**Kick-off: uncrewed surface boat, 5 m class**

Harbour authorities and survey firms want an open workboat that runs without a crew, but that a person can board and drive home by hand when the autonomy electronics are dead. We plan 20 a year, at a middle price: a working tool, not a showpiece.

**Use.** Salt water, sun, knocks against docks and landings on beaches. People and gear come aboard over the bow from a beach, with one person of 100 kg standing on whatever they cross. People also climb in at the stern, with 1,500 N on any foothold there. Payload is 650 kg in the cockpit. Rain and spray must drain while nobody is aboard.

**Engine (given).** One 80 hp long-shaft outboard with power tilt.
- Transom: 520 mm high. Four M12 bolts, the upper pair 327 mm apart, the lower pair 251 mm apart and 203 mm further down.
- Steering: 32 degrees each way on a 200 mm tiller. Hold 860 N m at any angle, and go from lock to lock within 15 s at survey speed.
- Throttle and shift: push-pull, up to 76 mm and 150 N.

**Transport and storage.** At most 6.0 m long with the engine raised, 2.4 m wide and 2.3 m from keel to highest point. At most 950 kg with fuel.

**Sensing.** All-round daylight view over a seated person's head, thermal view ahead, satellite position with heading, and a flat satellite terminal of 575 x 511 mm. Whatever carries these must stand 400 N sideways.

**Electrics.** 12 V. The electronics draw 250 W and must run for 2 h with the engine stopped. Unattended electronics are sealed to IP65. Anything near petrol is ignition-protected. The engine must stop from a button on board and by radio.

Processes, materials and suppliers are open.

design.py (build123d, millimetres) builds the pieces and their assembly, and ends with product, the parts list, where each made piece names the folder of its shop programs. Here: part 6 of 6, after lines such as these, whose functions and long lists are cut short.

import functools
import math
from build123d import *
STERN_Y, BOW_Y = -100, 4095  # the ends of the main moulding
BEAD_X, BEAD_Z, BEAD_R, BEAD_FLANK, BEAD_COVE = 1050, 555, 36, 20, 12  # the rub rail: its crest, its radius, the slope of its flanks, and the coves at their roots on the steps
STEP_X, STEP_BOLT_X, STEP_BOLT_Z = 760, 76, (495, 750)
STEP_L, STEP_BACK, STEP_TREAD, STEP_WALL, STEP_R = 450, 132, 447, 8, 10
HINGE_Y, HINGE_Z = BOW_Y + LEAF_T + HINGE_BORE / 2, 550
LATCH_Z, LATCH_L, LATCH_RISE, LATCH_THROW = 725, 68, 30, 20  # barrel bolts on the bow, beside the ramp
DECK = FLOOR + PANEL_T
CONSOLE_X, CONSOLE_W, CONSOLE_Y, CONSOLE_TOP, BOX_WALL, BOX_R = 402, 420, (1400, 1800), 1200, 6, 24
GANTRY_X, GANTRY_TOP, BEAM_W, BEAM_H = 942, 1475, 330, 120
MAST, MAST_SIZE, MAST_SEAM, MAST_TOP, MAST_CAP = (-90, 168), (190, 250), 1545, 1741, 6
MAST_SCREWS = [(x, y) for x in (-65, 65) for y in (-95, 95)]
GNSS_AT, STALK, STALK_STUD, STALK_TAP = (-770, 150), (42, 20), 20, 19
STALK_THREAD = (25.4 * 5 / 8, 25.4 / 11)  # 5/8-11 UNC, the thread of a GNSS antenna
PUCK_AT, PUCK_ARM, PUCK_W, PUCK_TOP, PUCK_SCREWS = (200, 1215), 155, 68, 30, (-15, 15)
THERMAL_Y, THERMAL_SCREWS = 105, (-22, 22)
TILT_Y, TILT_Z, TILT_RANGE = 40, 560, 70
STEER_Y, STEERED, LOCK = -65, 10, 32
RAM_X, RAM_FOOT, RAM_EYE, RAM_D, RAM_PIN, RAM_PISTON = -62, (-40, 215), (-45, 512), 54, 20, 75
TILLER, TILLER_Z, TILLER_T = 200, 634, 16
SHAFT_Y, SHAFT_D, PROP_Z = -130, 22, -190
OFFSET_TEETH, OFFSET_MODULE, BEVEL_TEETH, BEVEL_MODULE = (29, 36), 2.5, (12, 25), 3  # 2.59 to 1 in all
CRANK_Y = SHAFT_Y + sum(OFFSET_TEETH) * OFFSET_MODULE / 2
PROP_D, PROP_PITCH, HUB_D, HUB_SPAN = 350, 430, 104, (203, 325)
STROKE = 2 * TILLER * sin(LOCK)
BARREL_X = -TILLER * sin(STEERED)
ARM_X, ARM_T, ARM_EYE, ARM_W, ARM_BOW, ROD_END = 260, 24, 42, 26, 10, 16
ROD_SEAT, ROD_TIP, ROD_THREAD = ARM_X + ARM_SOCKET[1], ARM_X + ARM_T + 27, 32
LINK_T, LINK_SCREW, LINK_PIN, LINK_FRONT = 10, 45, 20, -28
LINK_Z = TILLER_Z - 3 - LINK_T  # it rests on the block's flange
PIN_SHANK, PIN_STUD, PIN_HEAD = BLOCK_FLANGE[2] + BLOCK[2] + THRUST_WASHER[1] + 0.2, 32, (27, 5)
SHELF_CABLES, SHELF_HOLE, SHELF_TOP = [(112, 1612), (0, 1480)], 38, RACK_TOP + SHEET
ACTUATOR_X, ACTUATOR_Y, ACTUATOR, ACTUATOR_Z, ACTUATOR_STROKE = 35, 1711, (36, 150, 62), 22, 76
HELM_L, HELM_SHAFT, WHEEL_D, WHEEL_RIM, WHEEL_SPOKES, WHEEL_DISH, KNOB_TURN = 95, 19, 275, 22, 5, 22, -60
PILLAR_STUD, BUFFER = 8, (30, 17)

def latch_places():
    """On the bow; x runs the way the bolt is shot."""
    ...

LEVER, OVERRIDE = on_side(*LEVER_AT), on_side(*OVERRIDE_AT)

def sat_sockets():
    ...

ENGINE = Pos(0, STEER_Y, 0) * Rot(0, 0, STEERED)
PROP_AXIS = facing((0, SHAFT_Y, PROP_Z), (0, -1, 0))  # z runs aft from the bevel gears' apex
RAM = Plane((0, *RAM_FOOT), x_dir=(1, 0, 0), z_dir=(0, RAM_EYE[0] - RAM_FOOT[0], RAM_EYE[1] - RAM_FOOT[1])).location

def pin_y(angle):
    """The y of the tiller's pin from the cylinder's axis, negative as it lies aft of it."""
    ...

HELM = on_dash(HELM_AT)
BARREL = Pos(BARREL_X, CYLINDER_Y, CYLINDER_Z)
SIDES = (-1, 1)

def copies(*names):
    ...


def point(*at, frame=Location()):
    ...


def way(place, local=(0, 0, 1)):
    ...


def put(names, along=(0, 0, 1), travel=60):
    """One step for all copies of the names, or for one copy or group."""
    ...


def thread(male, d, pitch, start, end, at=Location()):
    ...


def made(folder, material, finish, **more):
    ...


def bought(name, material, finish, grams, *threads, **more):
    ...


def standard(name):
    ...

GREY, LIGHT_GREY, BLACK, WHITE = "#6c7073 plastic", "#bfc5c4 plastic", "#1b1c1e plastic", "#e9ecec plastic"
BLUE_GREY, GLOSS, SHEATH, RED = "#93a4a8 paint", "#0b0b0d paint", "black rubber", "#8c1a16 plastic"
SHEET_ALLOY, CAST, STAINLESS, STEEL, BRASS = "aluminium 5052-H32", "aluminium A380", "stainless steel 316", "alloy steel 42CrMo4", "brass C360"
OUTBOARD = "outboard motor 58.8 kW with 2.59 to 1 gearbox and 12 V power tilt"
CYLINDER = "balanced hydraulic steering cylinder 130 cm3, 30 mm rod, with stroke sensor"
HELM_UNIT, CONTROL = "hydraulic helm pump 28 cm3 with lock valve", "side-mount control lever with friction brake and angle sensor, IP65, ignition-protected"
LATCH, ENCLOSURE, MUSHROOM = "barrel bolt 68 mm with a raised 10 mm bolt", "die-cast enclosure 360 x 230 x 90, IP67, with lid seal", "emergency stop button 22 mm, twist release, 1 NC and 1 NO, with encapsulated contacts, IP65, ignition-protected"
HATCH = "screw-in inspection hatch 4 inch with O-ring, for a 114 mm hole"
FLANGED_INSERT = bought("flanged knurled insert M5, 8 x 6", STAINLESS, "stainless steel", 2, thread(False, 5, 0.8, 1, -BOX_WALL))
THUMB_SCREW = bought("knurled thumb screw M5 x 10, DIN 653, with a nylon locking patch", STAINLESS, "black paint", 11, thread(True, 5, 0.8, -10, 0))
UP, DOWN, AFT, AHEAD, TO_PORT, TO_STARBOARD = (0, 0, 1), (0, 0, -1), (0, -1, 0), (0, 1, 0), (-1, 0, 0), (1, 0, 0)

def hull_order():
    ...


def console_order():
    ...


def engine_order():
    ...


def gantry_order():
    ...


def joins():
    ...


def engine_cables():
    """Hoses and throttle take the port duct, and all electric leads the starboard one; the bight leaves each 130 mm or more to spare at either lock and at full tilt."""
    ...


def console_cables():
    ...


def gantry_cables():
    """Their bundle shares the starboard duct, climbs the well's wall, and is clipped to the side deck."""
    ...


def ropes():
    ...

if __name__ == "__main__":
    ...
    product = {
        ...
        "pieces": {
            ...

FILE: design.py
            "Computer seal": bought("bonded seal M5", STAINLESS, "stainless steel", 0.5),
            "Computer screw": standard("ISO7380 M5x12"),
            "Network switch": bought("Ethernet switch 24 V 4 W, 5 ports", CAST, "black paint", 220),
            "Router": bought("4G, Wi-Fi and mesh radio router 24 V 8 W", CAST, "aluminium", 200),
            "Inertial unit": bought("inertial sensor unit 12 V 1 W, CAN", CAST, "#c8641e paint", 60),
            "Stop receiver": bought("radio stop receiver 12 V 1 W, with a fail-safe relay and a second relay that closes only on command", "ABS", "#d8b21c plastic", 70),
            "Power block": bought("fused distribution block 24 V 15 A, 5 ways, with negative bus", "PA6", BLACK, 110),
            "Board standoff": standard("STANDOFF M3x12"),
            "Controller board": made("controller_board", "FR4", "green"),
            "Board screw": standard("ISO7045 M3x6"),
            "Case lid": bought(ENCLOSURE, CAST, "#8d9294 paint", 900),
            "Lid screw": standard("ISO7380 M5x20"),
            "Console": made("console", "HDPE", BLACK),
            "Console bolt washer": bought("large washer M8, DIN 9021", STAINLESS, "stainless steel", 6),
            "Console bolt": standard("ISO7380 M8x25"),
            "Console bolt nut": standard("ISO7040 M8"),
            "Console foot": made("console_foot", SHEET_ALLOY, "#1e1f21 paint"),
            "Console foot washer": standard("ISO7089 M8"),
            "Console foot screw": standard("ISO7380 M8x35"),
            "Console door": made("console_door", SHEET_ALLOY, "#1e1f21 paint"),
            "Door insert": FLANGED_INSERT,
            "Door screw": THUMB_SCREW,
            "Service cover": made("service_cover", "HDPE", BLACK),
            "Service insert": FLANGED_INSERT,
            "Service screw": bought("knurled thumb screw M5 x 12, DIN 653, with a nylon locking patch", STAINLESS, "black paint", 11, thread(True, 5, 0.8, -12, 0)),
            "Cable bush": bought("snap bushing for a 50 mm hole", "PA6", BLACK, 12),
            "Helm pump": bought(HELM_UNIT, CAST, "black paint", 2400),
            "Helm shaft": bought(HELM_UNIT, STAINLESS, "stainless steel", 1300, thread(True, 12, 1.75, HELM_L + 30, HELM_L + 52)),
            "Steering wheel": bought("five-spoke boat wheel 275 mm with knob", STAINLESS, "#4a4d50 paint", 1100),
            "Wheel washer": standard("ISO7089 M12"),
            "Wheel nut": standard("ISO7040 M12"),
            "Wheel cap": bought("push-on hub cap for a boat wheel, 56 mm", "ABS", "#4a4d50 plastic", 20),
            "Display": bought("engine and chart display 12 V 4 W, IP65, ignition-protected", "ABS", "#3b3f42 plastic", 350),
            "Switch panel": bought("switch panel 12 V, 4 rockers, IP65, ignition-protected", "ABS", BLACK, 180),
            "Key switch": bought("ignition key switch with stop cord button 12 V, IP65, ignition-protected", "ABS", BLACK, 200),
            "Override panel": bought("sealed switch panel 12 V 10 A, with a six-pole changeover switch and two reversing rockers, IP65, ignition-protected", "ABS", BLACK, 260),
            "Control box": bought(CONTROL, CAST, "black paint", 1300),
            "Control lever": bought(CONTROL, CAST, "black paint", 450),
            "Grab handle": bought("grab handle 150 mm", STAINLESS, "black paint", 160),
            "Console screw": standard("ISO7380 M5x20"),
            "Console washer": bought("large washer M5, DIN 9021", STAINLESS, "stainless steel", 1.5),
            "Console nut": standard("ISO7040 M5"),
            "Hatch ring": bought(HATCH, "ABS", BLACK, 70, thread(False, 100, 4, 3, -10)),
            "Hatch lid": bought(HATCH, "ABS", BLACK, 60, thread(True, 100, 4, -10, 3)),
            "Console louvre": bought("snap-in louvre for an 80 mm hole", "PA6", BLACK, 18),
            "Vent fan": bought("snap-in fan with louvre for an 80 mm hole, 12 V 3 W, 64 m3/h, IP68, ignition-protected", "PA6", BLACK, 110),
            "Stop button": bought(MUSHROOM, "PA6", "red plastic", 45, thread(True, 22, 1.5, -15, 0)),
            "Stop button nut": bought(MUSHROOM, "PA6", BLACK, 4, thread(False, 22, 1.5, 0, 6)),
            "Port clamp bracket": bought(OUTBOARD, CAST, GLOSS, 6000),
            "Starboard clamp bracket": bought(OUTBOARD, CAST, GLOSS, 6000),
            "Tilt bush": bought(OUTBOARD, "acetal (POM)", BLACK, 25),
            "Tilt tube": bought(OUTBOARD, STAINLESS, "stainless steel", 950),
            "Swivel bracket": bought(OUTBOARD, CAST, GLOSS, 8000),
            "Swivel bush": bought(OUTBOARD, "acetal (POM)", BLACK, 40),
            "Trim ram": bought(OUTBOARD, CAST, GLOSS, 6500),
            "Trim ram rod": bought(OUTBOARD, STAINLESS, "stainless steel", 900),
            "Trim ram pin": bought(OUTBOARD, STAINLESS, "stainless steel", 130),
            "Steering shaft": bought(OUTBOARD, STAINLESS, GLOSS, 5000),
            "Driveshaft housing": bought(OUTBOARD, CAST, GLOSS, 14000),
            "Lower cowl": bought(OUTBOARD, "PP-GF30", GLOSS, 3500),
            "Top cowl": bought(OUTBOARD, "ASA", GLOSS, 4000),
            "Air duct cover": bought(OUTBOARD, "ASA", GLOSS, 1500),
            "Powerhead": bought(OUTBOARD, CAST, "#222426 paint", 62000),
            "Gearcase": bought(OUTBOARD, CAST, GLOSS, 10000),
            "Crankshaft": bought(OUTBOARD, STEEL, "blackened steel", 20000),
            "Driveshaft": bought(OUTBOARD, STAINLESS, "stainless steel", 3700),
            "Impeller": bought(OUTBOARD, "rubber CR", "black rubber", 40),

            "Driveshaft bearing": bought(OUTBOARD, STEEL, "steel", 110),
            "Propeller shaft": bought(OUTBOARD, STAINLESS, "stainless steel", 2400, thread(True, 16, 2, HUB_SPAN[1] - 2, HUB_SPAN[1] + 26)),
            "Astern gear": bought(OUTBOARD, STEEL, "steel", 350),
            "Propeller shaft bearing": bought(OUTBOARD, STEEL, "steel", 230),
            "Shaft seal": bought(OUTBOARD, "rubber NBR", "black rubber", 30),
            "Propeller": bought("three-blade propeller 350 x 430, 15 splines", CAST, GLOSS, 2000),
            "Propeller washer": standard("ISO7089 M16"),
            "Propeller nut": standard("ISO7040 M16"),
            "Support rod": made("support_rod", STAINLESS, "stainless steel", threads=[thread(True, ROD_END, 2, s * (ROD_TIP - ROD_THREAD), s * ROD_TIP) for s in SIDES]),
            "Arm spacer": made("arm_spacer", STAINLESS, "stainless steel"),
            "Steering arm": made("steering_arm", "aluminium 6061-T6", "#1e1f21 paint"),
            "Arm washer": standard("ISO7089 M16"),
            "Arm nut": standard("ISO7040 M16"),
            "Steering cylinder": bought(CYLINDER, CAST, "black paint", 1900),
            "Steering cylinder rod": bought(CYLINDER, STAINLESS, "stainless steel", 3450, *[thread(True, ROD_END, 2, s * (ROD_TIP - ROD_THREAD), s * ROD_TIP) for s in SIDES]),
            "Tiller link": made("tiller_link", STAINLESS, "stainless steel"),
            "Link dowel": standard("ISO2338 10x24"),
            "Link washer": standard("ISO7089 M8"),
            "Link screw": standard("ISO7380 M8x40"),
            "Link nut": standard("ISO7040 M8"),
            "Slide block": made("slide_block", "phosphor bronze", "bronze"),
            "Thrust washer": made("thrust_washer", "phosphor bronze", "bronze"),
            "Tiller pin": made("tiller_pin", "stainless steel 17-4PH", "stainless steel", threads=[thread(True, 10, 1.5, TILLER_T - 4, PIN_STUD)]),
            "Tiller nut": standard("ISO7040 M10"),
            "Port rail": made("port_rail", "aluminium 6063-T6", "aluminium"),
            "Starboard rail": made("starboard_rail", "aluminium 6063-T6", "aluminium"),
            "Rail sleeve": made("rail_sleeve", "aluminium 6063-T6", "aluminium"),
            "Lug washer": standard("ISO7089 M8"),
            "Lug bolt": standard("ISO4017 M8x65"),
            "Foot plate": made("foot_plate", "plywood", "#3a2c28 paint"),
            "Foot washer": standard("ISO7089 M8"),
            "Rail bolt": standard("ISO4017 M8x75"),
            "Leg bolt": standard("ISO4017 M8x40"),
            "Plywood washer": bought("large washer M8, DIN 9021", STAINLESS, "stainless steel", 6),
            "Foot nut": standard("ISO7040 M8"),
            "Gantry beam": made("gantry_beam", SHEET_ALLOY, BLUE_GREY),
            "Port leg": made("port_leg", SHEET_ALLOY, BLUE_GREY),
            "Starboard leg": made("starboard_leg", SHEET_ALLOY, BLUE_GREY),
            "Pedestal base": made("pedestal_base", SHEET_ALLOY, BLUE_GREY),
            "Pedestal sleeve": made("pedestal_sleeve", SHEET_ALLOY, BLUE_GREY),
            "Pedestal cap": made("pedestal_cap", SHEET_ALLOY, BLUE_GREY, threads=[thread(False, 6, 1, MAST_CAP, 0, Pos(*at)) for at in MAST_SCREWS]),
            "Mast bush": bought("snap bushing for a 50 mm hole", "PA6", BLACK, 5),
            "Lead bush": bought("snap bushing for a 16 mm hole", "PA6", BLACK, 1),
            "Beam nut": standard("CLINCH M5"),
            "Beam cover": made("beam_cover", SHEET_ALLOY, BLUE_GREY),
            "Cover screw": standard("ISO7380 M5x10"),
            "Whip antenna": bought("whip antenna 868 MHz, 500 mm, with side mount", STAINLESS, "black paint", 260),
            "Whip screw": standard("ISO7380 M5x12"),
            "Antenna stalk": made("antenna_stalk", STAINLESS, "stainless steel", threads=[thread(True, *STALK_THREAD, STALK[1] + 3.5, STALK[1] + STALK_STUD)]),
            "Stalk washer": standard("ISO7089 M10"),
            "Stalk bolt": standard("ISO4017 M10x20"),
            "GNSS antenna": bought("GNSS compass 12 V 3 W, CAN, dome 350 mm, IP65", "ASA", WHITE, 1900, thread(False, *STALK_THREAD, 0, 22)),
            "Stub antenna": bought("4G stub antenna 230 mm, M12 stud", "ASA", "#6f7a7c plastic", 260, thread(True, 12, 1.5, -16, 0)),
            "Short antenna": bought("mesh radio antenna 90 mm, M12 stud", "ASA", "#33424c plastic", 120, thread(True, 12, 1.5, -16, 0)),
            "Puck antenna": bought("Wi-Fi antenna for the link to the dock, 150 mm, M12 stud", "ASA", WHITE, 380, thread(True, 12, 1.5, -16, 0)),
            "Antenna nut": standard("ISO4035 M12x1.5"),
            "Puck bracket": made("puck_bracket", SHEET_ALLOY, BLUE_GREY),
            "Bracket screw": standard("ISO7380 M5x20"),
            "Bracket nut": standard("ISO7040 M5"),
            "Side camera": bought("cockpit camera 12 V 3 W, IP67", CAST, "#e9ecec paint", 220, *[thread(False, 5, 0.8, 0, 12, Pos(x, 0)) for x in PUCK_SCREWS]),
            "Side camera washer": bought("spring lock washer M5, DIN 127 B", "stainless steel 304", "stainless steel", 0.4),
            "Side camera screw": standard("ISO7380 M5x16"),
            "Satellite panel": bought("flat satellite terminal 24 V 110 W", "ASA", "#c9d0d1 plastic", 5900, *[thread(False, 5, 0.8, 0, 12, Pos(*at)) for at in sat_sockets()]),
            "Panel foot": made("panel_foot", SHEET_ALLOY, "#3b3f42 paint"),
            "Panel screw": standard("ISO7380 M5x12"),
            "Panel foot nut": standard("CLINCH M5"),
            "Panel foot screw": standard("ISO7380 M5x10"),
            "Head floor": made("head_floor", SHEET_ALLOY, "#e9ecec paint"),
            "Head floor nut": standard("CLINCH M5"),
            "Head floor washer": bought("spring lock washer M6, DIN 127 B", "stainless steel 304", "stainless steel", 0.9),
            "Head floor screw": standard("ISO7380 M6x12"),
            "Head gland": bought("cable gland M32 with a four-hole seal, IP68", "PA6", BLACK, 40, thread(True, 32, 1.5, -11, 0)),
            "Head gland nut": bought("gland lock nut M32", "PA6", BLACK, 5, thread(False, 32, 1.5, 0, 6)),
            "Head vent": bought("membrane breather vent M12", "PA6", BLACK, 3, thread(True, 12, 1.5, -10, 0)),
            "Vent nut": standard("ISO4035 M12x1.5"),
            "Short pillar": bought("hexagon standoff M5 x 65, male and female", BRASS, "nickel", 27, thread(True, 5, 0.8, -PILLAR_STUD, 0), thread(False, 5, 0.8, 65, 51)),
            "Camera shelf": made("camera_shelf", SHEET_ALLOY, "aluminium"),
            "Tall pillar": bought("hexagon standoff M5 x 100, male and female", BRASS, "nickel", 42, thread(True, 5, 0.8, -PILLAR_STUD, 0), thread(False, 5, 0.8, 100, 86)),
            "Camera shelf nut": standard("CLINCH M4"),
            "Camera holder": made("camera_holder", "PA12", BLACK),
            "Camera": bought("bullet camera 12 V 2 W, 70 degree lens", CAST, "black paint", 85),
            "Holder screw": standard("ISO7380 M4x10"),
            "Camera hub": bought("camera hub 24 V 8 W, 10 inputs to Ethernet", CAST, "black paint", 480),
            "Fan": bought("fan 60 x 15, 24 V 1.5 W", "PBT-GF30", BLACK, 45),
            "Fan screw": standard("ISO7380 M4x25"),
            "Head gasket": made("head_gasket", "foam", "black rubber"),
            "Head shell": made("head_shell", "aluminium 3003-H14", "#e9ecec paint"),
            "Shell seal": bought("bonded seal M5", STAINLESS, "stainless steel", 0.5),
            "Shell screw": standard("ISO7380 M5x12"),
            "Thermal camera seal": {"bought": "ORING 58x2.5"},
            "Port bezel": made("port_bezel", "PA12", WHITE),
            "Window seal": {"bought": "ORING 42x2.5"},
            "Window": bought("toughened glass disc 50 x 3", "glass", "clear", 15),
            "Clamp ring": made("clamp_ring", SHEET_ALLOY, "#1e1f21 paint"),
            "Clamp screw": standard("TAPPING 2.2x9.5"),
            "Thermal camera": bought("marine thermal camera 12 V 5 W, IP67", CAST, "#39464a paint", 1500, *[thread(False, 5, 0.8, 0, 12, Pos(x, 0)) for x in THERMAL_SCREWS]),
            "Thermal camera washer": bought("spring lock washer M5, DIN 127 B", "stainless steel 304", "stainless steel", 0.4),
            "Thermal camera screw": standard("ISO7380 M5x12"),
        },
        "bodies": {
            "hull": ["Hull-1"],
            "swivel": copies("Swivel bracket", "Swivel bush", "Trim ram pin", "Tilt tube", "Support rod", "Arm spacer", "Steering arm", "Arm washer", "Arm nut", "Steering cylinder rod"),
            "engine": copies("Steering shaft", "Driveshaft housing", "Lower cowl", "Top cowl", "Air duct cover", "Powerhead", "Gearcase", "Driveshaft bearing", "Propeller shaft bearing", "Shaft seal", "Tiller pin", "Tiller nut"),
            "propeller": copies("Propeller shaft", "Propeller", "Propeller washer", "Propeller nut"),
            "driveshaft": copies("Driveshaft", "Impeller"), "crankshaft": ["Crankshaft-1"], "astern gear": ["Astern gear-1"],
            "barrel": copies("Steering cylinder", "Tiller link", "Link dowel", "Link washer", "Link screw", "Link nut"), "slide block": copies("Slide block", "Thrust washer"), "ram": ["Trim ram-1"], "ram rod": ["Trim ram rod-1"],
            "throttle rod": ["Actuator rod-1", "Core end-1"], "shift rod": ["Actuator rod-2", "Core end-2"],
            "wheel": copies("Helm shaft", "Steering wheel", "Wheel washer", "Wheel nut", "Wheel cap"), "lever": ["Control lever-1"],
            "ramp": copies("Bow ramp", "Ramp leaf", "Ramp leaf screw", "Ramp insert", "Ramp eye", "Ramp pad eye", "Ramp pad screw", "Ramp seal", "Latch socket"), "port bolt": ["Latch bolt-1"], "starboard bolt": ["Latch bolt-2"]},
        "joins": joins(),
        "joints": [
            {"name": "tilt", "type": "hinge", "on": "hull", "moves": "swivel", "at": point(0, TILT_Y, TILT_Z), "axis": TO_PORT, "range": [0, TILT_RANGE]},
            {"name": "steer", "type": "hinge", "on": "swivel", "moves": "engine", "at": point(0, STEER_Y, TILT_Z), "axis": UP, "range": [-LOCK - STEERED, LOCK - STEERED]},
            {"name": "propeller", "type": "hinge", "on": "engine", "moves": "propeller", "at": point(0, 0, 0, frame=ENGINE * PROP_AXIS), "axis": way(ENGINE, AHEAD)},
            {"name": "astern gear", "type": "hinge", "on": "engine", "moves": "astern gear", "at": point(0, 0, 20, frame=ENGINE * PROP_AXIS), "axis": way(ENGINE, AHEAD)},
            {"name": "driveshaft", "type": "hinge", "on": "engine", "moves": "driveshaft", "at": point(0, SHAFT_Y, 0, frame=ENGINE), "axis": UP},
            {"name": "crankshaft", "type": "hinge", "on": "engine", "moves": "crankshaft", "at": point(0, CRANK_Y, 850, frame=ENGINE), "axis": UP},
            {"name": "steering stroke", "type": "slide", "on": "swivel", "moves": "barrel", "at": point(0, 0, 0, frame=BARREL), "axis": TO_STARBOARD, "range": [-STROKE / 2 - BARREL_X, STROKE / 2 - BARREL_X]},
            {"name": "block slide", "type": "slide", "on": "barrel", "moves": "slide block", "at": point(0, TILLER, LINK_Z + LINK_T / 2, frame=ENGINE), "axis": AHEAD,
             "range": [pin_y(LOCK) - pin_y(STEERED), pin_y(0) - pin_y(STEERED)]},
            {"name": "ram swing", "type": "hinge", "on": "hull", "moves": "ram", "at": point(0, *RAM_FOOT), "axis": TO_STARBOARD},
            {"name": "ram stroke", "type": "slide", "on": "ram", "moves": "ram rod", "at": point(RAM_X, 0, 200, frame=RAM), "axis": way(RAM), "range": [0, 125]},
            *[{"name": name, "type": "slide", "on": "hull", "moves": name + " rod", "at": point(CONSOLE_X + s * ACTUATOR_X, ACTUATOR_Y, SHELF_TOP + ACTUATOR_Z), "axis": AFT, "range": [0, ACTUATOR_STROKE]}
              for name, s in (("throttle", -1), ("shift", 1))],
            {"name": "wheel", "type": "hinge", "on": "hull", "moves": "wheel", "at": point(0, 0, HELM_L, frame=HELM), "axis": way(HELM), "holds_by": ["Helm pump-1", "Helm shaft-1"]},
            {"name": "lever", "type": "hinge", "on": "hull", "moves": "lever", "at": point(0, 0, 30, frame=LEVER), "axis": TO_PORT, "range": [-90, 90], "holds_by": ["Control box-1", "Control lever-1"]},
            {"name": "ramp", "type": "hinge", "on": "hull", "moves": "ramp", "at": point(0, HINGE_Y, HINGE_Z), "axis": TO_PORT, "range": [0, 90], "holds_by": ["Latch bolt-1", "Latch socket-1"],
             "after": {"port bolt": LATCH_THROW, "starboard bolt": LATCH_THROW}},
            *[{"name": name, "type": "slide", "on": "hull", "moves": name, "at": point(-LATCH_L / 2, 0, LATCH_RISE, frame=latch), "axis": way(latch, TO_PORT), "range": [0, LATCH_THROW]}
              for name, latch in zip(("port bolt", "starboard bolt"), latch_places())]],
        "stops": [{"joint": "ramp", "at": 90, "between": ["Bow ramp-1", "Ramp buffer-1"]}, {"joint": "ramp", "at": 0, "between": ["Bow ramp-1", "Hull-1"]}],
        "loops": [{"between": ["ram rod", "swivel"], "at": point(RAM_X, *RAM_EYE), "axis": TO_STARBOARD},
                  {"between": ["slide block", "engine"], "at": point(0, TILLER, LINK_Z + LINK_T / 2, frame=ENGINE), "axis": UP}],
        "couples": [{"follows": "driveshaft", "drive": "propeller", "ratio": -BEVEL_TEETH[1] / BEVEL_TEETH[0], "between": ["Driveshaft-1", "Propeller shaft-1"], "unit": True},
                    {"follows": "astern gear", "drive": "driveshaft", "ratio": BEVEL_TEETH[0] / BEVEL_TEETH[1], "between": ["Astern gear-1", "Driveshaft-1"], "unit": True},
                    {"follows": "crankshaft", "drive": "driveshaft", "ratio": -OFFSET_TEETH[1] / OFFSET_TEETH[0], "between": ["Crankshaft-1", "Driveshaft-1"], "unit": True}],
        "drives": [{"joint": "tilt", "by": ["Trim ram-1", "Trim ram rod-1"], "rated": 2000, "peak": 2400, "speed": 4, "brake": True},
                   {"joint": "steer", "by": ["Steering cylinder rod-1", "Steering cylinder-1"], "rated": 700, "peak": 860, "speed": 5, "brake": True},
                   {"joint": "propeller", "by": ["Powerhead-1", "Crankshaft-1"], "rated": 265, "peak": 320, "speed": 12720, "brake": False},
                   *[{"joint": name, "by": [f"Actuator-{k}", f"Actuator rod-{k}"], "rated": 150, "peak": 200, "speed": 75, "brake": True} for k, name in ((1, "throttle"), (2, "shift"))]],
        "tools": [{"on": "Middle floor panel-1", "at": point(-200, 2100, DECK), "payload_kg": 650}],
        "balances": True,  # it floats
        "carries": [{"on": ["Middle floor panel-1"], "newtons": 6400}, {"on": ["Cushion-1"], "newtons": 1000}],
        # Supply rails; the battery switch opens both 12 V rails, and its charge relay joins them while the alternator runs
        #   12 V starting: the aft battery, 100 Ah, and the 27 A alternator, through a 250 A fuse and 35 mm2 cables, for starter, ignition and the tilt pump (40 A)
        #   12 V house: the front battery, 100 Ah, through a 60 A fuse to the fuse block: converter (30 A fuse, 4 mm2) and controller board (25 A, 4 mm2, on a 30 A plug)
        #     the board passes 12 V on to dash, stop loop, computer's CAN port, inertial unit and GNSS compass, each through a resetting fuse of its own and with its ground in the same lead
        #     on survey the rail takes 23 A; a rocker on the dash switches the converter, which cuts itself out at 11.8 V and leaves the rest of the battery to controller and bilge pump
        #   12 V ahead of the switch, through the fuse holder (7.5 A each, 1.5 mm2): the bilge pump from the house battery, and the override panel from the starting battery
        #   24 V: the converter, 10 A, 2.5 mm2, to the power block, whose fused ways feed vision computer (5 A), switch (1 A), router (1 A), camera hub (3 A) and satellite terminal (6 A)
        #     hub and terminal get their 24 V on two 1.5 mm2 cores beside the data pairs, through the hybrid sockets; the hub feeds cameras and fan
        # Drives and sensors
        #   steering pump, 7.5 A and 15 A at stall, 2.5 mm2: a MOSFET bridge on the board, with a 15 A fuse and a shunt by which the controller limits it; its stroke sensor goes to an analogue input
        #   throttle and shift actuators, 2 A each: one bridge each, with a 4 A fuse and a shunt; their leads, which hold the potentiometers' cores too, pass the override panel
        #   override panel: set to hand, it takes both actuators off the board and on to its own rockers, and opens the board's stop line, so that the boat runs with board and house rail dead
        #   tilt pump and starter: the engine's three relays, switched by the board through the engine harness, which also carries the trim angle (0 to 5 V) and CAN; key and the cowl's tilt switch work them by hand
        #   key switch and stop cord: their own harness to the engine, with the stop line; the key stays on while the boat runs uncrewed
        #   bilge pump: its own water sensor starts it, and its alarm lead tells the board
        #   stop button and radio stop lie in series and feed the coils of the tilt and start relays and, through the board's watchdog, the stop relays
        #     one of these (30 A) feeds all bridges, and the other grounds the stop line when it drops; the button's second contact grounds it at the key switch, whatever the override says
        #     the stop receiver runs on the starting rail's 12 V behind the key, through a sealed 1 A fuse at the engine; on command its second relay grounds the stop line too, whatever the override says
        #     this feed, its ground and that branch of the stop line are cores of the engine harness, and cross the board to the receiver's plug as plain tracks
        "cables": [*engine_cables(), *console_cables(), *gantry_cables(), *ropes()],
        # screws without a lock nut, patch or spring washer get thread lock, and those that enter the hull get sealant
        "order": [*hull_order(), *console_order(), *engine_order(), *gantry_order(), *put("Lifebuoy, Rope coil", UP, 700)],
        "show": [{"move": {"throttle": 50, "propeller": 720, "steer": -LOCK - STEERED}, "seconds": 1.5},
                 {"move": {"propeller": 1800, "steer": LOCK - STEERED, "throttle": 76}, "seconds": 1.5},
                 {"move": {"propeller": 2160, "steer": -STEERED, "throttle": 0, "shift": ACTUATOR_STROKE / 2}, "seconds": 1},
                 {"move": {"tilt": TILT_RANGE - 5, "port bolt": LATCH_THROW, "starboard bolt": LATCH_THROW}, "seconds": 1.3},
                 {"move": {"ramp": 90}, "seconds": 1}],
        # the mass is an estimate, summed from hull, engine, fuel and gear; IP65 is not yet shown for satellite terminal, actuators and stroke sensor, and the console is only splash-proof, so its power units and controls are rated by themselves
        "spec": {"size": [None, 2 * BEAD_X, None], "grams": 840000, "volts": 12, "watts": 250, "ip": 65,
                 "loads": [{"on": "Stern step-1", "newtons": 1500, "way": DOWN, "at": point(-STEP_X, STERN_Y - (STEP_BACK + STEP_L) / 2, STEP_TREAD)},
                           {"on": "Gantry beam-1", "newtons": 400, "way": TO_STARBOARD, "at": point(0, BEAM_W / 2, GANTRY_TOP)}, {"joint": "steer", "newton_metres": 860}]}}
